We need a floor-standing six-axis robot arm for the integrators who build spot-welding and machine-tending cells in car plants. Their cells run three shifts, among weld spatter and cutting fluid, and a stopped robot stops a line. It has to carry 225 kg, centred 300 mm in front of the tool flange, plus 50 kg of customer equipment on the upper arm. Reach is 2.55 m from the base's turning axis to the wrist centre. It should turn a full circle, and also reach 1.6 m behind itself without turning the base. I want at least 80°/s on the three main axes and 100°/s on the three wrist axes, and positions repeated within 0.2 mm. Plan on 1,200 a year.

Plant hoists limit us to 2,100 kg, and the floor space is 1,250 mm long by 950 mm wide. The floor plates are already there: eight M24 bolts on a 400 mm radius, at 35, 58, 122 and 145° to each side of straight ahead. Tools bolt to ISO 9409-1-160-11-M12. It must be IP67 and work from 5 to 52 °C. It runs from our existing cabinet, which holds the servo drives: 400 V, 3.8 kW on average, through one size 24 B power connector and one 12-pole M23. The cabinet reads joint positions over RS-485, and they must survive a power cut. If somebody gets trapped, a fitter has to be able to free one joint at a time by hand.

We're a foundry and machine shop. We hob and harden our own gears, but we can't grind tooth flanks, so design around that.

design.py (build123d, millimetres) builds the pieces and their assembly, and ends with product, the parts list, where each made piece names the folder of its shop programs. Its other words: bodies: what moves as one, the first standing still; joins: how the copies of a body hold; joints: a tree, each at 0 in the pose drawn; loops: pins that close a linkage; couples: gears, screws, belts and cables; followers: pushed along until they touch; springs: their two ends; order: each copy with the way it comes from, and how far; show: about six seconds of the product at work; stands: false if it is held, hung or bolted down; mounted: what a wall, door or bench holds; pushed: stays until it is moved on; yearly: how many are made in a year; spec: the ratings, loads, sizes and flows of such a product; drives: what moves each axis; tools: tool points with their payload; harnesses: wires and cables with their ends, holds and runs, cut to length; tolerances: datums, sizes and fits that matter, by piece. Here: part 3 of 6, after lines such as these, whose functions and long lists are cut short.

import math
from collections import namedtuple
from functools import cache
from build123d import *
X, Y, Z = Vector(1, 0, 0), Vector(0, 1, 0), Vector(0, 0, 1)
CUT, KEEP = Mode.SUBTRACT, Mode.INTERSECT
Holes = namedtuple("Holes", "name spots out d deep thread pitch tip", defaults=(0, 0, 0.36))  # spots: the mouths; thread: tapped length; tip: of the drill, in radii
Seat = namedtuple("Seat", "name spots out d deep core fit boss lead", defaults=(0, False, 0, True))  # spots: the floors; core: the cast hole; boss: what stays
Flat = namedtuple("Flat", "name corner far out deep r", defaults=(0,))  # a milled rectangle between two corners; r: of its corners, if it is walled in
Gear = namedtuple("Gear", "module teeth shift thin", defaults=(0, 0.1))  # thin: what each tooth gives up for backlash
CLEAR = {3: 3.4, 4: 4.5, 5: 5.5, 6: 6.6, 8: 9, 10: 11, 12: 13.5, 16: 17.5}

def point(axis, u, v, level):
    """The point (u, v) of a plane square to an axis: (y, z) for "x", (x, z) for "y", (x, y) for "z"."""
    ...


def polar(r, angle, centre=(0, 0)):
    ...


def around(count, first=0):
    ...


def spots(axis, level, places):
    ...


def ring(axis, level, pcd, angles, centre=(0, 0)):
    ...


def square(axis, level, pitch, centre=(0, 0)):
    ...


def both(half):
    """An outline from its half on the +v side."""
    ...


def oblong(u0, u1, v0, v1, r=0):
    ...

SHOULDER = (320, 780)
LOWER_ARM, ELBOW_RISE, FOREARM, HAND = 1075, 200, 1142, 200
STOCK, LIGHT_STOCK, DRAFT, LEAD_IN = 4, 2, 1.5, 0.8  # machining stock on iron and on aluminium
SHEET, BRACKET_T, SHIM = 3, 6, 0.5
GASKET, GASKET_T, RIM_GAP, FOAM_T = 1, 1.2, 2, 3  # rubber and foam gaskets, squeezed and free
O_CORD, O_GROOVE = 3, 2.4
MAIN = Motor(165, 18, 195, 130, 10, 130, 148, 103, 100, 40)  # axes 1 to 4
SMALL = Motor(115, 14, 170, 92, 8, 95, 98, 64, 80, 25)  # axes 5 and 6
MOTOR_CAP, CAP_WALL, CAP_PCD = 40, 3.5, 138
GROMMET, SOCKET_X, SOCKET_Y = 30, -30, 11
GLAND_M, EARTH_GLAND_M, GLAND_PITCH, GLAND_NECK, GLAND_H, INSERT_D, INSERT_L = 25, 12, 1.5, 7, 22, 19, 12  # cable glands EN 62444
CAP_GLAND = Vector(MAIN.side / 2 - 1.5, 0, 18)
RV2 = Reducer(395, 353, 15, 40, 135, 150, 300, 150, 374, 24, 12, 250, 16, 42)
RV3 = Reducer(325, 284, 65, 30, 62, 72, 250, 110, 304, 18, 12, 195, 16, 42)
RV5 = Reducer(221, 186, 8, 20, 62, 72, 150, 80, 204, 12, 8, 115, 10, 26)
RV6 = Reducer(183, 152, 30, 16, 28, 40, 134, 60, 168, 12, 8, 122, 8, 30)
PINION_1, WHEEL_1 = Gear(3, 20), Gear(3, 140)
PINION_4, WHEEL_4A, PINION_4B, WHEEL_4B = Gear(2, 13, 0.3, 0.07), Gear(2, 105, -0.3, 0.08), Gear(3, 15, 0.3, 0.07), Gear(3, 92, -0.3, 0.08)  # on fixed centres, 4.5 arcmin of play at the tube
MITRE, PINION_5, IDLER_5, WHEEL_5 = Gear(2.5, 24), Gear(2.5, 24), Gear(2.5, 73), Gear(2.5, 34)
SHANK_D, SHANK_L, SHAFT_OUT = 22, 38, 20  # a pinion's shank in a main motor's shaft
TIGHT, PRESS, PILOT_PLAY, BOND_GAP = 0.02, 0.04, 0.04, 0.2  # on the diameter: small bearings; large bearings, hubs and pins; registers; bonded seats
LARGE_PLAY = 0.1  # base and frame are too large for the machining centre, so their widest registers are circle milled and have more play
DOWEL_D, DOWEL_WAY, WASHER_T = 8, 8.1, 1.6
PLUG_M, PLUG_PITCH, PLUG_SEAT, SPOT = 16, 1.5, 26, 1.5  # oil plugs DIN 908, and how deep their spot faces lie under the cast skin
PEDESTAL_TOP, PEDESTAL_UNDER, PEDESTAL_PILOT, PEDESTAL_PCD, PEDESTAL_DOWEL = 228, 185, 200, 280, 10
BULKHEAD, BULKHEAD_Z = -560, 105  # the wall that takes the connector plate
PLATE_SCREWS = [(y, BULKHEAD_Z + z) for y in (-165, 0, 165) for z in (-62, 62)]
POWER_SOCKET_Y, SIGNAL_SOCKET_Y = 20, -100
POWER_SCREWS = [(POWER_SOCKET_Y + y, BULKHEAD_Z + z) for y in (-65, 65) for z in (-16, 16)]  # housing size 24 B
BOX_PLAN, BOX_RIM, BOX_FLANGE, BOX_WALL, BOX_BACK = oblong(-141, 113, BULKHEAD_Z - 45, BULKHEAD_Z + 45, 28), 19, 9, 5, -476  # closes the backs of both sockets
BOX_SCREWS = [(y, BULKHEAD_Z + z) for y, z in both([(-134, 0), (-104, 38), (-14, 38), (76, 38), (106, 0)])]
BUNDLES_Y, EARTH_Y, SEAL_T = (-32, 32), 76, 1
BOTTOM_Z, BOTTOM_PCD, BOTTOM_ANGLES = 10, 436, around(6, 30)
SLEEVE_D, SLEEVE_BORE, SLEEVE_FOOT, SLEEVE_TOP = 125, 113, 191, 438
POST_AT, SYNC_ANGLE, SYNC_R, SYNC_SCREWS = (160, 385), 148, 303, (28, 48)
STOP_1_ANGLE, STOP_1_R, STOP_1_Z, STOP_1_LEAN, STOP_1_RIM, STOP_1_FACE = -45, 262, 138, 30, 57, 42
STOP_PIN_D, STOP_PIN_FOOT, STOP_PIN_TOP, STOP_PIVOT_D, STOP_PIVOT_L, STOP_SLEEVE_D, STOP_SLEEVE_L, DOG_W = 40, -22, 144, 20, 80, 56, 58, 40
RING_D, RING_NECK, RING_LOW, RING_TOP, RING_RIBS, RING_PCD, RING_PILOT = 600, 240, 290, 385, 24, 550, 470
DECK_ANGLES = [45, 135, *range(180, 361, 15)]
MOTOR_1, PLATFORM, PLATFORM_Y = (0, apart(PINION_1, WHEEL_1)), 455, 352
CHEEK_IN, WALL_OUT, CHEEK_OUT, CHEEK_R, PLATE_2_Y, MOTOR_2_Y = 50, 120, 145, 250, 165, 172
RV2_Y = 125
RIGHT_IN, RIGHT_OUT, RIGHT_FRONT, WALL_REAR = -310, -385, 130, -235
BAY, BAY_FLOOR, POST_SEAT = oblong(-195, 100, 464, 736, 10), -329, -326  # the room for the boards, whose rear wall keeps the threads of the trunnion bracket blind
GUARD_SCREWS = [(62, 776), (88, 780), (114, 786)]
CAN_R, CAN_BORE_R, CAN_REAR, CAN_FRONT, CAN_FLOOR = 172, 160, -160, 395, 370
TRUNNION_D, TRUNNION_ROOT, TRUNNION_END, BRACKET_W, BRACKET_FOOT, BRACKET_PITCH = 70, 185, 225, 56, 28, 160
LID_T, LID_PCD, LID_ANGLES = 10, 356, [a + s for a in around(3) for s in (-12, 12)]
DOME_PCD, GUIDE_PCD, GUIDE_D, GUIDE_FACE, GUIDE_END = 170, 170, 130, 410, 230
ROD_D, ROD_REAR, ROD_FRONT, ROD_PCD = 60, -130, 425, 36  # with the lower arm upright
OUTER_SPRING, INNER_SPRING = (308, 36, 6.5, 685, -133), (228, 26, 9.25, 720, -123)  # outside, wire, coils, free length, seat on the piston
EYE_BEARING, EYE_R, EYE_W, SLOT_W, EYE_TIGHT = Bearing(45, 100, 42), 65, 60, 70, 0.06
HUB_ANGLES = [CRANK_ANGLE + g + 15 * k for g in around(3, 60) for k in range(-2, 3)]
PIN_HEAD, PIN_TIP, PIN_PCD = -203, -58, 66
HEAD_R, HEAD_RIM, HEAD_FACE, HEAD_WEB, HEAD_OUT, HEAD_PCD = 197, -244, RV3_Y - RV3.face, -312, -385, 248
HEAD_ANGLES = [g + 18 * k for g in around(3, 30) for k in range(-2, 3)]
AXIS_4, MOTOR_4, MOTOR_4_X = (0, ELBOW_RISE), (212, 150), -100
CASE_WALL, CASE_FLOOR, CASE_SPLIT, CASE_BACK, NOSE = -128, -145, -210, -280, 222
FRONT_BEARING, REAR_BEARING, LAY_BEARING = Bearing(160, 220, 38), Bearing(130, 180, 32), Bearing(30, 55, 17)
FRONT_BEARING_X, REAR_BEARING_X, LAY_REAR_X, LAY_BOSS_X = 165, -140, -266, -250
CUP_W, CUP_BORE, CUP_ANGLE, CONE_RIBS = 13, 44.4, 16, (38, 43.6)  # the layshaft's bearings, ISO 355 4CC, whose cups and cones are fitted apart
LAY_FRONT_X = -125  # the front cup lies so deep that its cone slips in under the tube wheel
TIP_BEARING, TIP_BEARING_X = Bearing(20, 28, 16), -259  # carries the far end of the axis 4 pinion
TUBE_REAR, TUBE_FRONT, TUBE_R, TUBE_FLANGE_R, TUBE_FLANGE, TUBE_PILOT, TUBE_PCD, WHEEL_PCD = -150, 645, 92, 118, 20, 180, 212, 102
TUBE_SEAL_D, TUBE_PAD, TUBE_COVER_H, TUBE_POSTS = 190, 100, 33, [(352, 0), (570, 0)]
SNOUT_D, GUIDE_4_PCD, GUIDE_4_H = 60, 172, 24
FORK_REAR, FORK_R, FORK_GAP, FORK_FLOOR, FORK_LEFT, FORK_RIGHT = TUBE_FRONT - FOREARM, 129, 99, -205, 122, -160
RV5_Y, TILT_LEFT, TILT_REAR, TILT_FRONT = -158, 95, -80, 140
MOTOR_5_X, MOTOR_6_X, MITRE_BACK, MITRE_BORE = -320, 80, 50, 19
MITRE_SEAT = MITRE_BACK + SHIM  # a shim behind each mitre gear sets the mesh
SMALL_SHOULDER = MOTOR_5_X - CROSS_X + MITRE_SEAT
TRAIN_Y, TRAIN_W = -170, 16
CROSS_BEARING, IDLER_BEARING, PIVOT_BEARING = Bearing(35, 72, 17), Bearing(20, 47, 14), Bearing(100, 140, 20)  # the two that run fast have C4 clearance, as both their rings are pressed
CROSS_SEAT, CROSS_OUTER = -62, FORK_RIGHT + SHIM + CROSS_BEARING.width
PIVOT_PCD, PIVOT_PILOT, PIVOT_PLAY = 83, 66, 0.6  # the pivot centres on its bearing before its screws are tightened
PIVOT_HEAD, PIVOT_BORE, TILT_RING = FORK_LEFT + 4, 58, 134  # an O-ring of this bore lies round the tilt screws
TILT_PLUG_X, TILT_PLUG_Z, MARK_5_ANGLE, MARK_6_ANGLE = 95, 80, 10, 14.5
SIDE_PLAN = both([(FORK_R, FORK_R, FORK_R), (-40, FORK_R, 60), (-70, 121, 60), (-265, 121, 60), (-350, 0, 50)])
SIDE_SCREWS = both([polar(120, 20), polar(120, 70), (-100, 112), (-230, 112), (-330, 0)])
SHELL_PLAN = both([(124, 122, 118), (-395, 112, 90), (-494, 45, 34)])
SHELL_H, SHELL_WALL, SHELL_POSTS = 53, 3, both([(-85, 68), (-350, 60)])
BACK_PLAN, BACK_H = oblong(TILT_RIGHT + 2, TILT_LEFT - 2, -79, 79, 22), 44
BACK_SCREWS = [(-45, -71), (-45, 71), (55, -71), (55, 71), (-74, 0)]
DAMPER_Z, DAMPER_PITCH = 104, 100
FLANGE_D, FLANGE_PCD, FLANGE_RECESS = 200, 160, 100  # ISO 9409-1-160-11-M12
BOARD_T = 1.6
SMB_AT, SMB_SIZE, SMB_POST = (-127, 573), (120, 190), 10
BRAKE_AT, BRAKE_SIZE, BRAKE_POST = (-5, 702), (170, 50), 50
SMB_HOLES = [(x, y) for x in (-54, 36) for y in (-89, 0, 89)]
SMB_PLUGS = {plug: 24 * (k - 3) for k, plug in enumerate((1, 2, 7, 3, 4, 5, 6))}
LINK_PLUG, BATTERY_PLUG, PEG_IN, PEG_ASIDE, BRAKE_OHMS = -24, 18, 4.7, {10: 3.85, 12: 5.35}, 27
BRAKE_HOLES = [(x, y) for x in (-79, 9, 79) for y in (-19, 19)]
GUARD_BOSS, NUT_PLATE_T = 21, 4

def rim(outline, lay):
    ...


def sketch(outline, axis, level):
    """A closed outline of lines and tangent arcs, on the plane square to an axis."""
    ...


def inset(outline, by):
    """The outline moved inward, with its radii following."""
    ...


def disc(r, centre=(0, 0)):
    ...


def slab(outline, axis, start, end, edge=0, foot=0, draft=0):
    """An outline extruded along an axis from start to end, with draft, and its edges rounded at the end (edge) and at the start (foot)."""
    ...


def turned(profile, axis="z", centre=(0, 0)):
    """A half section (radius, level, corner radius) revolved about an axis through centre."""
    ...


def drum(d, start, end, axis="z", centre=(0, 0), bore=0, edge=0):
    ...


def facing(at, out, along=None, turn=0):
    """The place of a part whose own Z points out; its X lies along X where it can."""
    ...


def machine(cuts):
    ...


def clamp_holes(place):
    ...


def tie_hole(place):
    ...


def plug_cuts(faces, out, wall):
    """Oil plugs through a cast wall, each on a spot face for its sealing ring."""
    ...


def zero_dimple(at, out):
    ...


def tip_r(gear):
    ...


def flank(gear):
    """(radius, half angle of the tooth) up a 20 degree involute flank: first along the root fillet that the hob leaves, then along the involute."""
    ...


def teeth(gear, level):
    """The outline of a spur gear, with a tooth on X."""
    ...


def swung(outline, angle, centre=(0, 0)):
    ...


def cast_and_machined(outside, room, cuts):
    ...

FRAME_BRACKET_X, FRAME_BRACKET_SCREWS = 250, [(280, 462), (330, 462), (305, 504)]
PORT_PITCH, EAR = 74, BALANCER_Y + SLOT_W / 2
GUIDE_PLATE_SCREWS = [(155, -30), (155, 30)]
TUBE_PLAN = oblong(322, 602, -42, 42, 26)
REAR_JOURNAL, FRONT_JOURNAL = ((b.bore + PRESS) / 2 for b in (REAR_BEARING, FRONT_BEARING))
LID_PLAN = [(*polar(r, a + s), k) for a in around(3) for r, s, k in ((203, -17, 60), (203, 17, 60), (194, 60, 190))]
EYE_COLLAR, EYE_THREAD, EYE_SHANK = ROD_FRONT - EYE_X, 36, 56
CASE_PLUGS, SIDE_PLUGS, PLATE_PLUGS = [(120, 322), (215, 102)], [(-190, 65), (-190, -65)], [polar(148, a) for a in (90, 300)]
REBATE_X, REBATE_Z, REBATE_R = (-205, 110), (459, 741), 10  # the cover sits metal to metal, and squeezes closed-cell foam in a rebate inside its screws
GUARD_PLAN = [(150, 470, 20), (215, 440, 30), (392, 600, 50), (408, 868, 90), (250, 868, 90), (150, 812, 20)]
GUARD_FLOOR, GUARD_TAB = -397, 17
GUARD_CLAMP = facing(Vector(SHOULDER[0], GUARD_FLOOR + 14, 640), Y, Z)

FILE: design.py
@cache
def guard_outside():
    with BuildPart() as part:
        add(slab(GUARD_PLAN, "y", RIGHT_OUT + LIGHT_STOCK, GUARD_FLOOR - 7, edge=10, draft=8))
        add(slab([(46, 762, 8), (200, 762), (200, 826), (46, 788, 8)], "y", RIGHT_OUT + LIGHT_STOCK, RIGHT_OUT - GUARD_TAB, edge=2, draft=3))
        add(slab(disc(58, SHOULDER), "y", GUARD_FLOOR - 7, GUARD_FLOOR - 10, draft=30))
        add(slab(disc(18, polar(54, -55, SHOULDER)), "y", GUARD_FLOOR - 6, GUARD_FLOOR - 12, draft=30))
    return part.part


@cache
def guard_room():
    with BuildPart() as part:
        add(slab(inset(GUARD_PLAN, 8), "y", RIGHT_OUT + LIGHT_STOCK, GUARD_FLOOR, edge=4, draft=8))
        add(GUARD_CLAMP * slab(oblong(-22, 22, -34, 34, 8), "z", -16, 0, draft=5), mode=CUT)
    return part.part


GUARD_CUTS = [Flat("tab", (40, RIGHT_OUT, 735), (140, RIGHT_OUT, 845), Y, LIGHT_STOCK), Holes("screws", spots("y", RIGHT_OUT, GUARD_SCREWS), Y, CLEAR[8], GUARD_TAB + 1),
              Holes("cable clamp screws", clamp_holes(GUARD_CLAMP).spots, Y, CLEAR[6], GUARD_BOSS + 1)]


def make_cable_guard():
    return cast_and_machined(guard_outside(), guard_room(), GUARD_CUTS)


@cache
def motor_plate_outside():
    """Of iron, as the screws of the axis 2 reducer clamp through it."""
    with BuildPart() as part:
        add(turned([(0, RV2_Y - STOCK), (202, RV2_Y - STOCK), (200, PLATE_2_Y + STOCK, 2), (0, PLATE_2_Y + STOCK)], "y"))
        add(slab(disc(120), "y", PLATE_2_Y, MOTOR_2_Y + STOCK, draft=20))
    return part.part


@cache
def motor_plate_room():
    floor, crest = PLATE_2_Y - 8, RV2_Y + RV2.back + 2
    with BuildPart() as part:
        add(turned([(0, RV2_Y - STOCK), (173, RV2_Y - STOCK), (172, floor, 4), (112, floor), (104, floor + 4), (32, floor + 4), (30, MOTOR_2_Y + STOCK), (0, MOTOR_2_Y + STOCK)], "y"))
        add([slab(swung([(78, -12, 11), (104, -12, 20), (124, -6, 20), (185, -6), (185, 6), (124, 6, 20), (104, 12, 20), (78, 12, 11)], a), "y", floor + 5, crest, draft=3) for a in around(4, 45)], mode=CUT)  # ribs
    return part.part


MOTOR_PLATE_CUTS = [
    Seat("reducer face", [Y * RV2_Y], -Y, 410, STOCK, 340),
    Seat("reducer pilot", [Y * (RV2_Y + RV2.back + 1)], -Y, RV2.body_d, RV2.back + 1, 344, True),
    Seat("neck", [Y * (CHEEK_OUT + 1)], -Y, 440, CHEEK_OUT + 1 - RV2_Y, 0, True, RV2.flange_d - 0.6),
    Holes("reducer screws", ring("y", RV2_Y, RV2.case_pcd, around(RV2.case_n)), -Y, CLEAR[12], PLATE_2_Y - RV2_Y + 3),
    Seat("motor face", [Y * MOTOR_2_Y], Y, 244, STOCK, 54),
    Seat("motor spigot", [Y * (MOTOR_2_Y - 6)], Y, MAIN.spigot, 6, 58, True),
    Seat("screw seats", ring("y", PLATE_2_Y, RV2.case_pcd, around(RV2.case_n)), Y, 21, STOCK),
    Holes("motor screws", square("y", MOTOR_2_Y, MAIN.pitch), Y, 10, 25, 20),
    *plug_cuts(spots("y", PLATE_2_Y + STOCK, PLATE_PLUGS), Y, 14),
]


def make_motor_plate():
    return cast_and_machined(motor_plate_outside(), motor_plate_room(), MOTOR_PLATE_CUTS)


def motor_plan(motor):
    """A square with its corners cut away for the flange screws."""
    a, b = motor.side / 2, motor.pitch - motor.side / 2 - 1.5 * motor.screw
    return [corner for turn in around(4) for corner in swung([(a, -b, 14), (a, b, 14)], turn)]


@cache
def motor_cap_outside():
    return slab(motor_plan(MAIN), "z", 0, MOTOR_CAP, edge=6, draft=DRAFT)


@cache
def motor_cap_room():
    with BuildPart() as part:
        add(slab(inset(motor_plan(MAIN), CAP_WALL), "z", 0, MOTOR_CAP - CAP_WALL, edge=3, draft=DRAFT))
        add([slab(swung(oblong(CAP_PCD / 2 - 5, 95, -4.5, 4.5, 4), a), "z", 0, MOTOR_CAP, draft=-DRAFT) for a in around(4, 45)], mode=CUT)
        add(slab(oblong(CAP_GLAND.X - GLAND_NECK, 95, -16, 16, 3), "z", 0, MOTOR_CAP, draft=-DRAFT), mode=CUT)  # the wall is thick at the gland
    return part.part


MOTOR_CAP_CUTS = [Holes("screws", ring("z", MOTOR_CAP, CAP_PCD, around(4, 45)), Z, CLEAR[5], MOTOR_CAP + 1),
                  Seat("gland seat", [CAP_GLAND], X, 34, 3), Holes("gland", [CAP_GLAND], X, GLAND_M, GLAND_NECK + 2, GLAND_NECK + 2, GLAND_PITCH)]


def make_motor_cap():
    return cast_and_machined(motor_cap_outside(), motor_cap_room(), MOTOR_CAP_CUTS)


BOX_FACE = BULKHEAD + GASKET


@cache
def socket_box_outside():
    with BuildPart() as part:
        add(slab(BOX_PLAN, "x", BOX_FACE - LIGHT_STOCK, BOX_FACE + BOX_FLANGE, edge=2, draft=2))
        add(slab(inset(BOX_PLAN, BOX_RIM - BOX_WALL), "x", BOX_FACE, BOX_BACK + SPOT, edge=5, draft=2))
        fillet(part.faces().filter_by_position(Axis.X, BOX_FACE + BOX_FLANGE - 0.01, BOX_FACE + BOX_FLANGE + 0.01)[0].inner_wires()[0].edges(), 2)
    return part.part


@cache
def socket_box_room():
    return slab(inset(BOX_PLAN, BOX_RIM), "x", BOX_FACE - LIGHT_STOCK, BOX_BACK - GLAND_NECK, edge=3, draft=2)


BOX_GLANDS, BOX_EARTH = (spots("x", BOX_BACK, [(y, BULKHEAD_Z) for y in ys]) for ys in (BUNDLES_Y, [EARTH_Y]))
BOX_CUTS = [
    Flat("rim", (BOX_FACE, -150, BULKHEAD_Z - 55), (BOX_FACE, 122, BULKHEAD_Z + 55), -X, LIGHT_STOCK),
    Holes("screws", spots("x", BOX_FACE, BOX_SCREWS), -X, 5, BOX_FLANGE + 1, BOX_FLANGE + 1),
    Seat("gland seats", BOX_GLANDS + BOX_EARTH, X, 34, SPOT + 1),
    *[Holes(name, places, X, d, GLAND_NECK + 1, GLAND_NECK + 1, GLAND_PITCH) for name, places, d in (("glands", BOX_GLANDS, GLAND_M), ("earth gland", BOX_EARTH, EARTH_GLAND_M))],
]


def make_socket_box():
    return cast_and_machined(socket_box_outside(), socket_box_room(), BOX_CUTS)


# ================================================================ plastic covers
SHELL_CUTS = [Holes("screws", spots("z", SHELL_H, SHELL_POSTS), Z, 7.5, SHELL_WALL + 1)]
HATCH_CUTS = [Holes("screws", spots("z", TUBE_COVER_H, TUBE_POSTS), Z, 7.5, SHELL_WALL + 1)]

def shell_form(wall, past=0):
    """The wrist cable cover's outside, or its inside one wall further in; past: how far it runs on beyond the rim."""
    lean, slope, knee = 14, 11, -380
    with BuildPart() as part:
        add(slab(inset(SHELL_PLAN, wall / math.cos(math.radians(lean)) - past * math.tan(math.radians(lean))), "z", -past, SHELL_H + 5, draft=lean))
        extrude(sketch(inset([(300, SHELL_H), (knee, SHELL_H, 120), polar(300, 180 + slope, (knee, SHELL_H)), (-700, -50), (300, -50)], wall), "y", 0), 200, both=True, mode=KEEP)
        crown = [f for f in part.faces() if f.normal_at().Z > 0.8]
        fillet([e for f in crown for e in f.edges() if sum(e in g.edges() for g in crown) == 1], 20 - wall)
    return part.part


def make_wrist_cable_cover():
    with BuildPart() as part:
        add(shell_form(0, -RIM_GAP))
        add(shell_form(SHELL_WALL, 2), mode=CUT)
        machine(SHELL_CUTS)
    return part.part


def hatch_form(wall, past=0):
    lean = 14
    return slab(inset(TUBE_PLAN, wall / math.cos(math.radians(lean)) - past * math.tan(math.radians(lean))), "z", -past, TUBE_COVER_H - wall, edge=12 - wall, draft=lean)


def make_tube_cover():
    with BuildPart() as part:
        add(hatch_form(0, -RIM_GAP))
        add(hatch_form(SHELL_WALL, 2), mode=CUT)
        machine(HATCH_CUTS)
    return part.part


GUIDE_4_TOP = [(96, 0), (95.8, 3), (78, 3, 3), (70, GUIDE_4_H, 8), (18, GUIDE_4_H)]
GUIDE_4_UNDER = [(18.2, 12), (20.6, 12), (21, GUIDE_4_H - 3, 1), (68, GUIDE_4_H - 3, 5), (76, 0, 5)]


def make_cable_guide():
    with BuildPart() as part:
        add(turned(GUIDE_4_TOP + GUIDE_4_UNDER))
        with PolarLocations(GUIDE_4_PCD / 2, 3, 270):
            Cylinder(CLEAR[6] / 2, 10, mode=CUT)
    return part.part


# ================================================================ turned pieces and gears: half sections (radius, level, radius or -chamfer)
def stepped(start, *steps, bore=0, chamfer=0.8):
    """A shaft's half section from (diameter, level at which it ends)."""
    out, level = [], start
    for k, (d, end) in enumerate(steps):
        before, after = steps[k - 1][0] if k else 0, steps[k + 1][0] if k + 1 < len(steps) else 0
        out += [(d / 2, level, -chamfer * (d - before > 4)), (d / 2, end, -chamfer * (d - after > 4))]
        level = end
    return [(bore / 2, start, -chamfer * bool(bore)), *out, (bore / 2, level, -chamfer * bool(bore))]


Toothed = namedtuple("Toothed", "profile gear start end key", defaults=(None,))
Key = namedtuple("Key", "shaft width height length at")  # DIN 6885 A, on X
LAY_KEY, MITRE_KEY, TRAIN_KEY = Key(30, 8, 7, 32, -230.5), Key(MITRE_BORE, 6, 6, 18, 37), Key(25, 8, 7, 14, -TRAIN_Y + TRAIN_W / 2)
SHANK = (SHANK_D + PRESS, SHANK_L - SHAFT_OUT - 2)
AXIS_1_PINION = Toothed(stepped(-65, (2 * tip_r(PINION_1), -39), (36, -SHAFT_OUT), SHANK), PINION_1, -65, -39)
PINION_4_X = (-240 - MOTOR_4_X, -214 - MOTOR_4_X)
NECK_4 = (21.5, PINION_4_X[1] + 29)  # lets the hob run out
AXIS_4_PINION = Toothed([(r, h, c * (h != NECK_4[1])) for r, h, c in stepped(TIP_BEARING_X - 2 - MOTOR_4_X, (TIP_BEARING.bore, PINION_4_X[0]), (2 * tip_r(PINION_4), PINION_4_X[1]), NECK_4, (28, -SHAFT_OUT), SHANK)],
                        PINION_4, *PINION_4_X)
LAY_JOURNAL, LAY_SHOULDER, CROSS_JOURNAL = LAY_BEARING.bore + TIGHT, 38, CROSS_BEARING.bore + TIGHT
LAY_SHAFT = Toothed(stepped(LAY_REAR_X, (LAY_JOURNAL, -212), (LAY_SHOULDER, -197), (2 * tip_r(PINION_4B), -150), (LAY_SHOULDER, LAY_FRONT_X - LAY_BEARING.width), (LAY_JOURNAL, LAY_FRONT_X)), PINION_4B, -197, -150)
LAY_WHEEL = Toothed(stepped(LAY_REAR_X + LAY_BEARING.width, (46, -238), (2 * tip_r(WHEEL_4A), -216), (46, -212), bore=LAY_JOURNAL - PRESS), WHEEL_4A, -238, -216, LAY_KEY)
STOP_PIN = stepped(STOP_PIN_FOOT, (STOP_PIN_D, STOP_PIN_TOP), chamfer=2)
STOP_PIN_CUTS = [Holes("pivot hole, reamed", [X * STOP_PIN_D / 2], X, STOP_PIVOT_D + 0.1, STOP_PIN_D + 2)]
WHEEL_RING, CARRIER_RING = 78, 208  # bores of O-rings
TUBE_WHEEL = Toothed([(SNOUT_D / 2, -172, -1), (115, -172), (120, -195), (tip_r(WHEEL_4B), -195, -0.8), (tip_r(WHEEL_4B), -152, -0.8), (74, -152), (74, REAR_BEARING_X - SHIM),
                      (REAR_JOURNAL + 0.02, REAR_BEARING_X - SHIM, -0.8), (REAR_JOURNAL + 0.02, TUBE_REAR), (WHEEL_RING / 2 + O_CORD, TUBE_REAR), (WHEEL_RING / 2 + O_CORD, TUBE_REAR - O_GROOVE),
                      (SNOUT_D / 2, TUBE_REAR - O_GROOVE, -1)], WHEEL_4B, -195, -152)
TUBE_WHEEL_CUTS = [Holes("screws", ring("z", -172, WHEEL_PCD, around(12, 15)), -Z, CLEAR[10], 23)]
Clip = namedtuple("Clip", "groove start end outer")  # DIN 471
TRAIN_CLIP, IDLER_CLIP = (Clip(d, w - TRAIN_Y, w - TRAIN_Y + 1.3, outer) for d, w, outer in ((23.9, TRAIN_W, 30), (19, IDLER_BEARING.width, 24.2)))
TRAIN_END, IDLER_END = TRAIN_CLIP.start + 3.5, IDLER_CLIP.start + 3.5
CROSS_PINION = Toothed(stepped(-TRAIN_Y, (2 * tip_r(PINION_5), TRAIN_W - TRAIN_Y), bore=25), PINION_5, -TRAIN_Y, TRAIN_W - TRAIN_Y, TRAIN_KEY)
INPUT_WHEEL = Toothed(stepped(-TRAIN_Y, (2 * tip_r(WHEEL_5), TRAIN_W - TRAIN_Y), bore=25), WHEEL_5, -TRAIN_Y, TRAIN_W - TRAIN_Y, TRAIN_KEY)
IDLER = Toothed([*stepped(-TRAIN_Y, (2 * tip_r(IDLER_5), TRAIN_W - TRAIN_Y), bore=IDLER_BEARING.outer - TIGHT)[:-1], (20.5, TRAIN_W - TRAIN_Y), (20.5, IDLER_BEARING.width - TRAIN_Y),
                 ((IDLER_BEARING.outer - TIGHT) / 2, IDLER_BEARING.width - TRAIN_Y)], IDLER_5, -TRAIN_Y, TRAIN_W - TRAIN_Y)
CROSS_SHAFT = stepped(25, (MITRE_BORE + PRESS, MITRE_SEAT), (CROSS_JOURNAL, CROSS_BEARING.width - CROSS_SEAT), (42, -CROSS_OUTER), (CROSS_JOURNAL, -TRAIN_Y), (TRAIN_KEY.shaft + TIGHT, TRAIN_END))
IDLER_PIN = stepped(-FORK_RIGHT - 32, (20 + PRESS, -FORK_RIGHT), (26, -TRAIN_Y), (IDLER_BEARING.bore + TIGHT / 2, IDLER_END))
SLEEVE = stepped(SLEEVE_FOOT, (SLEEVE_D, SLEEVE_TOP), bore=SLEEVE_BORE, chamfer=1.5)
SNOUT = stepped(CASE_BACK - 4, (SNOUT_D + 0.06, TUBE_REAR), bore=50, chamfer=1.5)
POST_M, POST_RELIEF = 16, (13, -5)
POST = stepped(-22, (POST_M, 0), (44, 80), chamfer=1.5)
PIVOT_FLOAT, PIVOT_R = 0.5, (PIVOT_BEARING.bore + TIGHT) / 2
PIVOT = [(PIVOT_BORE / 2, TILT_LEFT - 8, -1.5), ((PIVOT_PILOT - PIVOT_PLAY) / 2, TILT_LEFT - 8, -0.8), ((PIVOT_PILOT - PIVOT_PLAY) / 2, TILT_LEFT), (PIVOT_R, TILT_LEFT, -1), (PIVOT_R, FORK_LEFT + PIVOT_FLOAT),
         (55, FORK_LEFT + PIVOT_FLOAT), (55, PIVOT_HEAD, -1), (PIVOT_BORE / 2, PIVOT_HEAD, -3)]
PIVOT_TIE = facing(point("z", *polar(PIVOT_PCD / 2, 142), PIVOT_HEAD), Z, turn=262)  # holds the inner end of the cable coil
PIVOT_CUTS = [Holes("screws", ring("z", PIVOT_HEAD, PIVOT_PCD, around(6)), Z, CLEAR[6], PIVOT_HEAD - TILT_LEFT + 1), tie_hole(PIVOT_TIE)]
FLANGE_SEAT = TILT_FRONT + RV6.face
TOOL_FLANGE = [(RV6.pilot / 2, FLANGE_SEAT, -0.8), (71, FLANGE_SEAT), (71, FLANGE_SEAT - 8, -0.8), (FLANGE_D / 2, FLANGE_SEAT - 8, -1), (FLANGE_D / 2, HAND, -1), (FLANGE_RECESS / 2, HAND, -1),
               (FLANGE_RECESS / 2, HAND - 8), (RV6.pilot / 2, HAND - 8)]
TOOL_FLANGE_CUTS = [Seat("screw seats", ring("z", HAND - 9, RV6.out_pcd, around(12, 15)), Z, 15, 9), Holes("screws", ring("z", HAND - 9, RV6.out_pcd, around(12, 15)), Z, CLEAR[8], 12),
                    Holes("tool threads", ring("z", HAND, FLANGE_PCD, around(12, 90)[1:]), Z, 12, 24, 19), Holes("tool dowel, reamed", ring("z", HAND, FLANGE_PCD, [90]), Z, 12, 18),
                    Holes("reducer dowel, reamed", ring("z", FLANGE_SEAT, RV6.out_pcd, [0]), -Z, DOWEL_WAY, 10),
                    zero_dimple(Vector(*polar(FLANGE_D / 2, MARK_6_ANGLE), FLANGE_SEAT - 2), Vector(*polar(1, MARK_6_ANGLE)))]
ROD = stepped(ROD_REAR, (ROD_D - 0.06, ROD_FRONT), chamfer=2)
ROD_CUTS = [Holes("piston screws", ring("z", ROD_REAR, ROD_PCD, around(4, 45)), -Z, 12, 33, 28), Holes("eye thread", [Z * ROD_FRONT], Z, EYE_THREAD, 66, 60, 2)]
PISTON_BACK, PISTON_HUB = CAN_REAR + 4, ROD_REAR + 17
PISTON = [(0, PISTON_BACK), (134, PISTON_BACK), (144, PISTON_BACK + 10), (144, OUTER_SPRING[4], -1), (116, OUTER_SPRING[4]), (116, INNER_SPRING[4], -2), (86, INNER_SPRING[4]), (86, PISTON_HUB, -2),
          (ROD_D / 2, PISTON_HUB, -1), (ROD_D / 2, ROD_REAR), (0, ROD_REAR)]
PISTON_CUTS = [Holes("screws", ring("z", PISTON_BACK, ROD_PCD, around(4, 45)), -Z, CLEAR[12], ROD_REAR - PISTON_BACK + 1)]
BUSH_D, BUSH_L, WIPER_D, WIPER_L = ROD_D + 5, 40, 70, 7
ROD_GUIDE = [(BUSH_D / 2, GUIDE_END, -1), (42, GUIDE_END, -2), (45, 310), (GUIDE_D / 2 - 0.03, 345), (GUIDE_D / 2 - 0.03, CAN_FRONT), (99, CAN_FRONT, -1), (99, GUIDE_FACE, -2), (WIPER_D / 2, GUIDE_FACE, -1),
             (WIPER_D / 2, GUIDE_FACE - WIPER_L), (BUSH_D / 2, GUIDE_FACE - WIPER_L, -0.8), (BUSH_D / 2, GUIDE_FACE - BUSH_L - WIPER_L), (31, GUIDE_FACE - BUSH_L - WIPER_L), (31, GUIDE_END + BUSH_L), (BUSH_D / 2, GUIDE_END + BUSH_L)]
ROD_GUIDE_CUTS = [Holes("screws", ring("z", GUIDE_FACE, GUIDE_PCD, around(6, 30)), Z, CLEAR[10], GUIDE_FACE - CAN_FRONT + 1)]
EYE_PIN = stepped(-PIN_TIP, (EYE_BEARING.bore - 0.02, -PIN_HEAD), (82, 10 - PIN_HEAD), chamfer=1.5)
EYE_PIN_CUTS = [Holes("screws", ring("z", 10 - PIN_HEAD, PIN_PCD, around(3)), Z, CLEAR[8], 11)]
EYE_SPACER = stepped(EYE_BEARING.width / 2, (56, SLOT_W / 2 - 0.5), bore=EYE_BEARING.bore + 0.1)  # faced to suit the cast slot


def key_floor(key):
    return (key.shaft - key.height - 1) / 2


def make_key(key):
    with BuildPart() as part:
        extrude(sketch(oblong(-key.width / 2, key.width / 2, key.at - key.length / 2, key.at + key.length / 2, key.width / 2), "x", key_floor(key)), key.height, X)
    return part.part


def keyway_top(key):
    return key.shaft / 2 + key.height / 2 - 0.2


def shaft(profile, cuts=(), keys=(), clip=None):
    with BuildPart() as part:
        add(turned(profile))
        if clip:
            add(drum(clip.outer, clip.start, clip.end, bore=clip.groove), mode=CUT)
        machine(cuts)
        for key in keys:
            add(make_key(key), mode=CUT)
    return part.part


def toothed(piece, cuts=(), keys=()):
    rim_r = flank(piece.gear)[0][0] - 1
    with BuildPart() as part:
        add(shaft([(rim_r, h) if r == tip_r(piece.gear) else (r, h, *c) for r, h, *c in piece.profile], cuts, keys))
        if piece.key:
            extrude(sketch(oblong(0, keyway_top(piece.key), -piece.key.width / 2, piece.key.width / 2), "z", piece.start), 60, both=True, mode=CUT)
        extrude(Face(teeth(piece.gear, piece.start), [Wire.make_circle(rim_r - 0.5, Plane.XY.offset(piece.start))]), piece.end - piece.start, Z)
    return part.part


def make_axis_1_pinion():
    return toothed(AXIS_1_PINION)


def make_axis_4_pinion():
    return toothed(AXIS_4_PINION)


def make_layshaft():
    return toothed(LAY_SHAFT, keys=[LAY_KEY])


def make_layshaft_wheel():
    return toothed(LAY_WHEEL)


def make_tube_wheel():
    return toothed(TUBE_WHEEL, TUBE_WHEEL_CUTS)


def make_axis_5_pinion():
    return toothed(CROSS_PINION)


def make_axis_5_idler():
    return toothed(IDLER)


def make_axis_5_wheel():
    return toothed(INPUT_WHEEL)


def make_cross_shaft():
    return shaft(CROSS_SHAFT, keys=[MITRE_KEY, TRAIN_KEY], clip=TRAIN_CLIP)


def make_idler_pin():
    return shaft(IDLER_PIN, clip=IDLER_CLIP)


def make_stop_pin():
    return shaft(STOP_PIN, STOP_PIN_CUTS)


def make_cable_sleeve():
    return shaft(SLEEVE)


def make_cable_tube():
    return shaft(SNOUT)


def make_base_post():
    with BuildPart() as part:
        add(turned(POST))
        add(drum(20, POST_RELIEF[1], 0, bore=POST_RELIEF[0]), mode=CUT)
    return part.part


def make_tilt_pivot():
    return shaft(PIVOT, PIVOT_CUTS)


def make_tool_flange():
    return shaft(TOOL_FLANGE, TOOL_FLANGE_CUTS)


def make_balancer_rod():
    return shaft(ROD, ROD_CUTS)


def make_spring_plate():
    return shaft(PISTON, PISTON_CUTS)


def make_rod_guide():
    return shaft(ROD_GUIDE, ROD_GUIDE_CUTS)


def make_eye_pin():
    return shaft(EYE_PIN, EYE_PIN_CUTS)


def make_eye_spacer():
    return shaft(EYE_SPACER)


DOME_T, DOME_R = 2, 96
DOME_INSIDE = [(0, 0), (38, 0), (72, 22), (DOME_R, 22)]


def make_balancer_dome():
    lean = DOME_T * math.tan(math.atan2(22, 72 - 38) / 2)
    return shaft([*DOME_INSIDE, (DOME_R, 22 - DOME_T), (72 + lean, 22 - DOME_T), (38 + lean, -DOME_T), (0, -DOME_T)], DOME_CUTS)


DOME_CUTS = [Holes("screws", ring("z", 22, DOME_PCD, around(6, 30)), Z, CLEAR[6], DOME_T + 1)]

# ================================================================ sheet pieces: outline, thickness, holes (u, v, d), windows
Blank = namedtuple("Blank", "outline t holes windows", defaults=((), ()))


def holes_of(places, d):
    return [(u, v, d) for u, v in places]


def round_holes(pcd, angles, d):
    return holes_of([polar(pcd / 2, a) for a in angles], d)


CONNECTOR_PLATE = Blank(oblong(-180, 180, BULKHEAD_Z - 75, BULKHEAD_Z + 75, 10), SHEET, holes_of(PLATE_SCREWS, CLEAR[6]) + holes_of(POWER_SCREWS, CLEAR[4])
                        + holes_of(BOX_SCREWS, CLEAR[5]) + [(SIGNAL_SOCKET_Y, BULKHEAD_Z, 25.4)],
                        [oblong(POWER_SOCKET_Y - 56, POWER_SOCKET_Y + 56, BULKHEAD_Z - 18, BULKHEAD_Z + 18, 3)])
BOTTOM_PLATE = Blank(disc(230), SHEET, round_holes(BOTTOM_PCD, BOTTOM_ANGLES, CLEAR[6]))
HEAD_WINDOW = both([(*polar(116, 14), 90), (*polar(113, 45), 14), (*polar(74, 45), 14), (*polar(76, 14), 50)])  # shows the heads of five elbow screws
HEAD_COVER = Blank(disc(134), SHEET, round_holes(HEAD_PCD, around(4, 45), CLEAR[6]) + [(0, 0, 96)], [swung(HEAD_WINDOW, a) for a in HEAD_ANGLES[2::5]])
PORT_COVER = Blank(disc(45), SHEET, round_holes(PORT_PITCH, around(2), CLEAR[6]))
LID = Blank(inset(LID_PLAN, 1), LID_T, round_holes(LID_PCD, LID_ANGLES, CLEAR[12]) + [(0, 0, 120)])
LID_CUTS = [Holes("dome screws", ring("z", 0, DOME_PCD, around(6, 30)), -Z, 6, LID_T + 1, LID_T + 1)]
SIDE_GASKET = Blank(SIDE_PLAN, GASKET_T, holes_of(SIDE_SCREWS, CLEAR[6]), [inset(SIDE_PLAN, 17)])
BACK_GASKET = Blank(BACK_PLAN, GASKET_T, holes_of(BACK_SCREWS, CLEAR[5]), [oblong(-62, 83, -63, 63, 12)])
BAY_GASKET = Blank(oblong(*REBATE_X, *REBATE_Z, REBATE_R), FOAM_T, (), [BAY])
BOX_GASKET = Blank(BOX_PLAN, GASKET_T, holes_of(BOX_SCREWS, CLEAR[5]), [inset(BOX_PLAN, BOX_RIM)])
CAP_GASKET = Blank(motor_plan(MAIN), GASKET_T, round_holes(CAP_PCD, around(4, 45), CLEAR[5]), [both([(66, 22), (22, 66), (-22, 66), (-66, 22)])])
SHELL_GASKET, HATCH_GASKET = (Blank(inset(plan, -1), FOAM_T, (), [inset(plan, 8)]) for plan in (SHELL_PLAN, TUBE_PLAN))
SPACER_D, SPACER_L = 10, 11
DAMPER = Blank(oblong(-68, 68, -16, 16, 6), 12, [(s * DAMPER_PITCH / 2, 5, SPACER_D - 0.4) for s in (1, -1)])
# angles: a foot that ends at u = 0, and a leg that rises from there
BEND_R = BRACKET_T
ZERO_MARK = (Blank([(-54, -17, 5), (0, -17), (0, 17), (-54, 17, 5)], BRACKET_T, [(BEND_R - r, 0, CLEAR[6]) for r in SYNC_SCREWS]),
             Blank([(0, -17), (136, -17), (150, -9), (150, -3), (144, -3), (144, 3), (150, 3), (150, 9), (136, 17), (0, 17)], BRACKET_T))
FRAME_BRACKET = (Blank([(-89, 446, 8), (0, 446), (0, 520), (-89, 520, 8)], BRACKET_T, [(FRAME_BRACKET_X + BRACKET_T + BEND_R - x, z, CLEAR[6]) for x, z in FRAME_BRACKET_SCREWS]),
                 Blank([(0, 446), (184, 446, 30), (230, 610, 10), (134, 622), (190, 690, 6), (56, 690, 6), (56, 520, 10), (0, 520)], BRACKET_T,
                       [(189, 575, 25), (174, 510, 25), (94, 500, 25)]))
FRAME_BRACKET_CUTS = [Holes("tie mount screw", [Vector(BEND_R + BRACKET_T, 560, 150)], X, 5, BRACKET_T + 1, BRACKET_T + 1)]
ELBOW_GUIDE_R = 244
ELBOW_GUIDE = (Blank([(-104, -46, 8), (-46, -46), (-28, -105, 8), (0, -105), (0, 105), (-28, 105, 8), (-46, 46), (-104, 46, 8)], BRACKET_T, [(u - ELBOW_GUIDE_R, v, CLEAR[6]) for u, v in GUIDE_PLATE_SCREWS]),
               Blank([(0, -105), (30, -105, 8), (40, -60), (114, -60, 10), (114, 60, 10), (40, 60), (30, 105, 8), (0, 105)], BRACKET_T, [(74, -28, 30), (74, 28, 30)]))


def plate(blank, axis="z", level=0, lay=lambda u, v: (u, v)):
    moved = lambda outline: [(*lay(u, v), *r) for u, v, *r in outline]
    with BuildPart() as part:
        extrude(sketch(moved(blank.outline), axis, level), blank.t, point(axis, 0, 0, 1))
        for window in blank.windows:
            extrude(sketch(moved(window), axis, level), blank.t, both=True, mode=CUT)
        for u, v, d in blank.holes:
            add(drum(d, level, level + blank.t, axis, lay(u, v)), mode=CUT)
    return part.part


def angle(foot, leg):
    low, high = leg.outline[0][1], leg.outline[-1][1]
    with BuildPart() as part:
        add(plate(foot))
        revolve(sketch(oblong(low, high, 0, foot.t), "x", 0), Axis((0, 0, foot.t + BEND_R), -Y), 90)
        add(plate(leg, "x", BEND_R, lambda s, v: (v, s + foot.t + BEND_R)))
    return part.part


def make_connector_plate():
    return plate(CONNECTOR_PLATE)


def make_bottom_plate():
    return plate(BOTTOM_PLATE)


def make_head_cover():
    return plate(HEAD_COVER)


def make_port_cover():
    return plate(PORT_COVER)


def make_balancer_lid():
    with BuildPart() as part:
        add(plate(LID))
        machine(LID_CUTS)
    return part.part


def make_wrist_gasket():
    return plate(SIDE_GASKET)


def make_tilt_gasket():
    return plate(BACK_GASKET)


def make_board_cover_gasket():
    return plate(BAY_GASKET)


def make_socket_box_gasket():
    return plate(BOX_GASKET)


def make_motor_cap_gasket():
    return plate(CAP_GASKET)


def make_wrist_cover_gasket():
    return plate(SHELL_GASKET)


def make_tube_cover_gasket():
    return plate(HATCH_GASKET)


def make_wrist_damper():
    return plate(DAMPER)


def make_zero_mark():
    return angle(*ZERO_MARK)


def make_frame_cable_bracket():
    with BuildPart() as part:
        add(angle(*FRAME_BRACKET))
        machine(FRAME_BRACKET_CUTS)
    return part.part


def make_elbow_cable_bracket():
    return angle(*ELBOW_GUIDE)


def board(size, holes, pegs):
    return plate(Blank(oblong(-size[0] / 2, size[0] / 2, -size[1] / 2, size[1] / 2), BOARD_T, holes_of(holes, 3.2) + holes_of(pegs, 3)))


def make_measuring_board():
    front, top = (side / 2 - PEG_IN for side in SMB_SIZE)
    return board(SMB_SIZE, SMB_HOLES, [(BATTERY_PLUG, top), *((LINK_PLUG + s * PEG_ASIDE[10], top) for s in (1, -1)), *((front, v + s * PEG_ASIDE[12]) for v in SMB_PLUGS.values() for s in (1, -1))])


def make_brake_board():
    return board(BRAKE_SIZE, BRAKE_HOLES, both([(PEG_IN - BRAKE_SIZE[0] / 2, PEG_ASIDE[10])]))


# ================================================================ bought units: motors (flange on z = 0, shaft toward -Z)
def stack_of(motor):
    """Where the stator, the brake and the resolver begin."""
    return motor.flange + 8, motor.flange + motor.stack + 14, motor.length - 22


def motor_housing(motor):
    stator, brake, resolver = stack_of(motor)
    half = motor.side / 2
    with BuildPart() as part:
        add(slab(oblong(-half, half, -half, half, motor.screw + 5), "z", 0, motor.flange))
        add(slab(motor_plan(motor), "z", motor.flange, motor.length))
        add(turned([(0, 0), ((motor.spigot - PILOT_PLAY) / 2, 0), ((motor.spigot - PILOT_PLAY) / 2, -4, -0.8), (0, -4)]))
        add(slab(oblong(SOCKET_X - 16, SOCKET_X, -26, 26, 2), "z", motor.length, motor.length + 22))  # power and signal sockets
        add(turned([(0, -4), (motor.shaft / 2 + 0.03, -4), (motor.shaft / 2 + 0.03, stator), (motor.stator / 2, stator), (motor.stator / 2, resolver - 12), (15.03, resolver - 12),
                    (15.03, resolver), (26, resolver), (26, resolver + 17), (0, resolver + 17)]), mode=CUT)
        add(drum(motor.spigot + 12, 0, O_GROOVE, bore=motor.spigot + 4), mode=CUT)
        for level in (motor.flange + 12, brake):
            extrude(Face(sketch(disc(200), "z", level).outer_wire(), [sketch(inset(motor_plan(motor), 1), "z", level).outer_wire()]), 1.5, Z, mode=CUT)  # seams of the end shields
        if motor is MAIN:
            add([slab(swung(oblong(half - 1, half + 1, v - 1.5, v + 1.5), a), "z", motor.flange + 13, brake + 0.5) for a in around(4) for v in (-18, 0, 18)], mode=CUT)  # flutes of the stator housing
        machine([Holes("flange", square("z", 0, motor.pitch), -Z, CLEAR[motor.screw], motor.flange)])
        if motor is MAIN:
            machine([CAP_THREADS])
    return part.part


CAP_THREADS = Holes("cap screws", ring("z", MAIN.length, CAP_PCD, around(4, 45)), Z, 5, 15, 12)


def motor_stator(motor):
    return drum(motor.stator, stack_of(motor)[0], stack_of(motor)[0] + motor.stack, bore=motor.rotor + 1.6)


def motor_brake(motor):
    return drum(motor.stator, stack_of(motor)[1], stack_of(motor)[2] - 12, bore=30.4)


def make_resolver():
    return drum(52, 0, 16, bore=30.6)


MOTOR_KEY = Pos(0, 0, -28 - MITRE_KEY.at)


def motor_rotor(motor):
    stator, _, resolver = stack_of(motor)
    nose = [(motor.shaft, stator + 0.1)] if motor is MAIN else [(MITRE_BORE + TIGHT, SMALL_SHOULDER), (motor.shaft, stator + 0.1)]
    with BuildPart() as part:
        add(turned(stepped(-SHAFT_OUT if motor is MAIN else -40, *nose, (motor.rotor, stator + motor.stack), (30, resolver + 16.9))))
        if motor is MAIN:
            add(drum(SHANK_D, -SHAFT_OUT, SHANK_L - SHAFT_OUT), mode=CUT)
        else:
            add(MOTOR_KEY * make_key(MITRE_KEY), mode=CUT)
    return part.part


O_RINGS = {"Main motor O-ring": MAIN.spigot + 5, "Wrist motor O-ring": SMALL.spigot + 5, "Carrier O-ring": CARRIER_RING, "Tube wheel O-ring": WHEEL_RING, "Tilt O-ring": TILT_RING,
           **{f"Axis {k} O-ring": rv.body_d - 5 for k, rv in ((2, RV2), (3, RV3), (5, RV5), (6, RV6))}}


def o_ring(name):
    with BuildPart() as part:
        Torus((O_RINGS[name] + O_CORD) / 2, O_CORD / 2)
    return part.part


# ================================================================ bought units: cycloidal reducers (motor side of the flange on z = 0, output toward +Z)
def groove_of(rv):
    """Where the O-ring lies on the register that closes the oil room."""
    return rv.flange + 8 if rv is RV5 else 5 - rv.back


def reducer_case(rv):
    r, body, flange = rv.out_d / 2 + 0.05, (rv.body_d - PILOT_PLAY) / 2, (rv.flange_d - LARGE_PLAY) / 2
    with BuildPart() as part:
        add(turned([(r, -rv.back), (body, -rv.back, -1), (body, 0), (flange, 0, -1), (flange, rv.flange, -1), (body, rv.flange),
                    (body, rv.front, -1), (r, rv.front), (r, rv.front - 8), (r + 6, rv.front - 8), (r + 6, 8 - rv.back), (r, 8 - rv.back)]))
        add(drum(rv.body_d, groove_of(rv) - 2, groove_of(rv) + 2, bore=rv.body_d - 5), mode=CUT)
        add([drum(CLEAR[rv.case_m], 0, rv.flange, centre=polar(rv.case_pcd / 2, a)) for a in around(rv.case_n)], mode=CUT)
    return part.part


def output_holes(rv):
    angles = {RV2: HUB_ANGLES, RV3: HEAD_ANGLES}.get(rv, around(12, 15))
    return Holes("output screws", ring("z", rv.face, rv.out_pcd, angles), Z, rv.out_m, 2 * rv.out_m + 5, 2 * rv.out_m)


FLANGE_DOWEL = Holes("dowel", ring("z", RV6.face, RV6.out_pcd, [0]), Z, DOWEL_D, 13)


def reducer_output(rv):
    r, lip = rv.out_d / 2, max(rv.out_d / 2, rv.out_pcd / 2 + rv.out_m)
    with BuildPart() as part:
        add(turned([(rv.bore / 2, -rv.back), (r, -rv.back), (r, 8.05 - rv.back), (r + 6, 8.05 - rv.back), (r + 6, rv.front - 8.05), (r, rv.front - 8.05), (r, rv.front + 1), (lip + 0.5, rv.front + 1), (lip + 0.5, rv.face, -0.5),
                    ((rv.pilot - PILOT_PLAY) / 2, rv.face), ((rv.pilot - PILOT_PLAY) / 2, rv.face + 6, -1), (0, rv.face + 6), (0, rv.front - 5), (rv.bore / 2, rv.front - 5)]))
        if rv is RV5:
            add(drum(rv.bore + 8, 0, 12), mode=CUT)  # the input shaft's bearing
            add(drum(rv.bore, rv.front - 5, rv.face + 6), mode=CUT)  # an anvil backs that shaft through the open centre while its wheel is pressed on
            add(drum(TILT_RING + 7, rv.face - O_GROOVE, rv.face, bore=TILT_RING - 1), mode=CUT)
            add([turned([(0, -rv.back), (8.5, -rv.back), (8.5, 3), (5.5, 3), (5.5, rv.face), (0, rv.face)], centre=(p.X, p.Y)) for p in output_holes(rv).spots], mode=CUT)
        else:
            machine([output_holes(rv)])
        if rv is RV6:
            machine([FLANGE_DOWEL])
    return part.part


def make_input_gear():
    return turned(stepped(-100, (RV2.bore - 1, -SHAFT_OUT), SHANK))


def make_axis_5_input_shaft():
    with BuildPart() as part:
        add(shaft(stepped(-RV5_Y - RV5.front + 5.1, (RV5.bore - 0.1, -RV5_Y - 11.95), (RV5.bore + 7.9, -RV5_Y - 0.05), (RV5.bore - 0.1, -TRAIN_Y - 3.9), (32, -TRAIN_Y), (TRAIN_KEY.shaft + TIGHT, TRAIN_END)), clip=TRAIN_CLIP))
        add(make_key(TRAIN_KEY))
    return part.part


def make_axis_6_input_gear():
    with BuildPart() as part:
        add(turned([(0, -80), (RV6.bore / 2 - 0.5, -80, -1), (RV6.bore / 2 - 0.5, SMALL_SHOULDER), (MITRE_BORE / 2, SMALL_SHOULDER), (MITRE_BORE / 2, -42), (0, -42)]))
        add(slab(oblong(0, keyway_top(MITRE_KEY), -3, 3), "z", -42, SMALL_SHOULDER), mode=CUT)
    return part.part


CARRIER_THREADS = Holes("base screws", ring("z", PEDESTAL_TOP, PEDESTAL_PCD, around(18)), -Z, 16, 37, 32)
RING_THREADS = Holes("frame screws", ring("z", RING_TOP, RING_PCD, DECK_ANGLES), Z, 16, 35, 30)
RING_DRAIN = Holes("oil drain", ring("z", RING_LOW, 512, [-10]), -Z, PLUG_M, 16, 13, PLUG_PITCH)
RIB_THREADS = [Holes("cam thread", [Vector(*polar(RING_D / 2, a), 322)], Vector(*polar(1, a)), 12, 25, 20) for a in around(RING_RIBS)]
SEAL_R, SEAL_NOSE = 245, 44  # the frame's O-ring runs round the register and out round the pinion
SEAL_LEAVES = math.degrees(math.acos((SEAL_R - SEAL_NOSE) / MOTOR_1[1]))
SEAL_STEP = (180 - SEAL_LEAVES) / 4
SEAL_PLAN = [(0, SEAL_R / math.cos(math.radians(SEAL_LEAVES)), SEAL_NOSE),
             *((*polar(SEAL_R / math.cos(math.radians(SEAL_STEP)), 90 + SEAL_LEAVES + k * SEAL_STEP), SEAL_R) for k in (1, 3, 5, 7))]

def make_frame_o_ring():
    with BuildPart() as part:
        with BuildSketch(Plane.XZ), Locations((SEAL_R, 0)):
            Circle(O_CORD / 2)
        sweep(path=rim(SEAL_PLAN, Vector))
    return part.part


def make_gearbox_carrier():
    pilot = (PEDESTAL_PILOT - LARGE_PLAY) / 2
    with BuildPart() as part:
        add(turned([(65, PEDESTAL_TOP - 6), (pilot, PEDESTAL_TOP - 6, -1), (pilot, PEDESTAL_TOP), (180, PEDESTAL_TOP), (180, 300), (215, 300), (215, 365), (180, 365), (180, 380), (85, 380), (85, 365), (91, 365), (91, 340), (65, 340)]))
        add(drum(CARRIER_RING + 7, PEDESTAL_TOP, PEDESTAL_TOP + O_GROOVE, bore=CARRIER_RING - 1), mode=CUT)
        machine([CARRIER_THREADS])
        with BuildSketch(Plane.XY.offset(PEDESTAL_TOP)), Locations(polar(PEDESTAL_PCD / 2, PEDESTAL_DOWEL)):  # a radial slot: the pilot centres, the dowel only sets the angle
            SlotOverall(DOWEL_WAY + 2, DOWEL_WAY, rotation=PEDESTAL_DOWEL)
        extrude(amount=10, mode=CUT)
    return part.part


def make_gearbox_case():
    with BuildPart() as part:
        add(turned([(180.05, RING_NECK), (200, RING_NECK, 4), (226, RING_LOW), (287, RING_LOW, 6), (287, RING_TOP), ((RING_PILOT - LARGE_PLAY) / 2, RING_TOP), ((RING_PILOT - LARGE_PLAY) / 2, RING_TOP + 4, -1), (180.05, RING_TOP + 4),
                    (180.05, 365.05), (215.05, 365.05), (215.05, 299.95), (180.05, 299.95)]))
        add([slab(swung([(270, -27), (RING_D / 2, -20, 5), (RING_D / 2, 20, 5), (270, 27)], a), "z", RING_LOW + 2, RING_TOP) for a in around(RING_RIBS)])
        extrude(sketch(inset(SEAL_PLAN, -2), "z", RING_TOP) - sketch(inset(SEAL_PLAN, 2), "z", RING_TOP), O_GROOVE, -Z, mode=CUT)
        add(slab([(-35, RING_LOW + 2), (35, RING_LOW + 2), (50, RING_TOP), (-50, RING_TOP)], "y", -270, 3 - RING_D / 2))  # wide rib on the right
        add(Rot(0, 0, STOP_1_ANGLE + 180) * slab([(-DOG_W / 2, RING_NECK, 10), (DOG_W / 2, RING_NECK, 10), (DOG_W / 2, RING_LOW + 6), (-DOG_W / 2, RING_LOW + 6)], "x", 190, 290))
        add(slab(swung(oblong(RING_D / 2 - 2, RING_D / 2 + 2, -1, 1), SYNC_ANGLE), "z", RING_LOW, RING_LOW + 24), mode=CUT)  # zero mark
        machine([RING_THREADS, RING_DRAIN, *RIB_THREADS])
    return part.part


def make_centre_gear():
    with BuildPart() as part:
        add(turned(stepped(340.05, (181.9, 364.95), (169.9, 392), bore=132, chamfer=0)))
        extrude(Face(teeth(WHEEL_1, 392), [Wire.make_circle(66, Plane.XY.offset(392))]), 22, Z)
    return part.part


def make_mitre_gear():
    """Apex at the origin, hub toward +Z, a tooth gap on X; the teeth are those of the back cone."""
    cone, width, m = MITRE.module * MITRE.teeth / math.sqrt(2), 12, MITRE.module
    back = Gear(m, MITRE.teeth * math.sqrt(2))
    on_cone = lambda along, up, across=0: Vector((along + up) / math.sqrt(2), across, (along - up) / math.sqrt(2))
    side = [polar(r, 180 / back.teeth - h + 0.08) for r, h in flank(back)[:1] + flank(back)[3:]]
    side.append((side[-1][0] + 0.4, side[-1][1] + 0.25))
    toe = 1 - width / cone
    rims = [on_cone(cone * k, up * k) for k, up in ((toe, -1.6 * m), (toe, m), (1, m), (1, -2.4 * m))]
    gap = Solid.make_loft([Wire.make_polygon([on_cone(cone, u - cone, v) * k for u, v in side + [(u, -v) for u, v in side[::-1]]]) for k in (toe - 0.03, 1.03)], True)
    with BuildPart() as part:
        add(turned([(MITRE_BORE / 2, rims[0].Z), *((p.X, p.Z) for p in rims), (21, rims[-1].Z), (21, MITRE_BACK, -1), (MITRE_BORE / 2, MITRE_BACK)]))
        add([Rot(0, 0, a) * gap for a in around(MITRE.teeth)], mode=CUT)
        add(slab(oblong(0, keyway_top(MITRE_KEY), -3, 3), "z", 0, MITRE_BACK), mode=CUT)
    return part.part


# ================================================================ standard parts
def inner_ring(b):
    mid = (b.bore + b.outer) / 4
    rise = (b.outer - b.bore) / 10
    return turned([(b.bore / 2, 0, -0.6), (mid - rise, 0), (mid - rise, b.width * 0.2), (mid + rise * 1.3, b.width * 0.2), (mid + rise * 1.3, b.width * 0.8), (mid - rise, b.width * 0.8), (mid - rise, b.width), (b.bore / 2, b.width, -0.6)])


def outer_ring(b):
    mid = (b.bore + b.outer) / 4
    rise = (b.outer - b.bore) / 10
    return turned([(b.outer / 2, 0, -0.6), (mid + rise, 0), (mid + rise, b.width * 0.2 - 0.03), (mid + rise * 1.3 + 0.03, b.width * 0.2 - 0.03), (mid + rise * 1.3 + 0.03, b.width * 0.8 + 0.03),
                   (mid + rise, b.width * 0.8 + 0.03), (mid + rise, b.width), (b.outer / 2, b.width, -0.6)])


def raceway(level, gap=0):
    return CUP_BORE / 2 + level * math.tan(math.radians(CUP_ANGLE)) - gap, level


def make_layshaft_cup():
    return turned([raceway(0), (LAY_BEARING.outer / 2, 0, -0.6), (LAY_BEARING.outer / 2, CUP_W, -0.3), raceway(CUP_W)])


def make_layshaft_cone():
    """The inner ring with its rollers and cage."""
    (small, large), (bore, _, width) = CONE_RIBS, LAY_BEARING
    return turned([(bore / 2, 0, -0.6), (small / 2, 0), (small / 2, 1), raceway(1, 0.03), raceway(CUP_W, 0.03), (large / 2, CUP_W), (large / 2, width), (bore / 2, width, -0.6)])


def lip_seal(bore, outer, width):
    return turned([(bore / 2, 0), (bore / 2 + 2, 0), (bore / 2 + 3, width - 2), (outer / 2 - 2, width - 2), (outer / 2 - 2, 0), (outer / 2, 0), (outer / 2, width), (bore / 2 + 1, width), (bore / 2, 2)])


def make_trunnion_bush():
    return turned([(TRUNNION_D / 2, -1.8), (45, -1.8), (45, 0), (TRUNNION_D / 2 + 2.5, 0), (TRUNNION_D / 2 + 2.5, 38, -0.6), (TRUNNION_D / 2, 38)])


HEADS = {3: (5.5, 2.5), 4: (7, 3), 5: (8.5, 4), 6: (10, 5), 8: (13, 6), 10: (16, 8), 12: (18, 10), 16: (24, 14)}
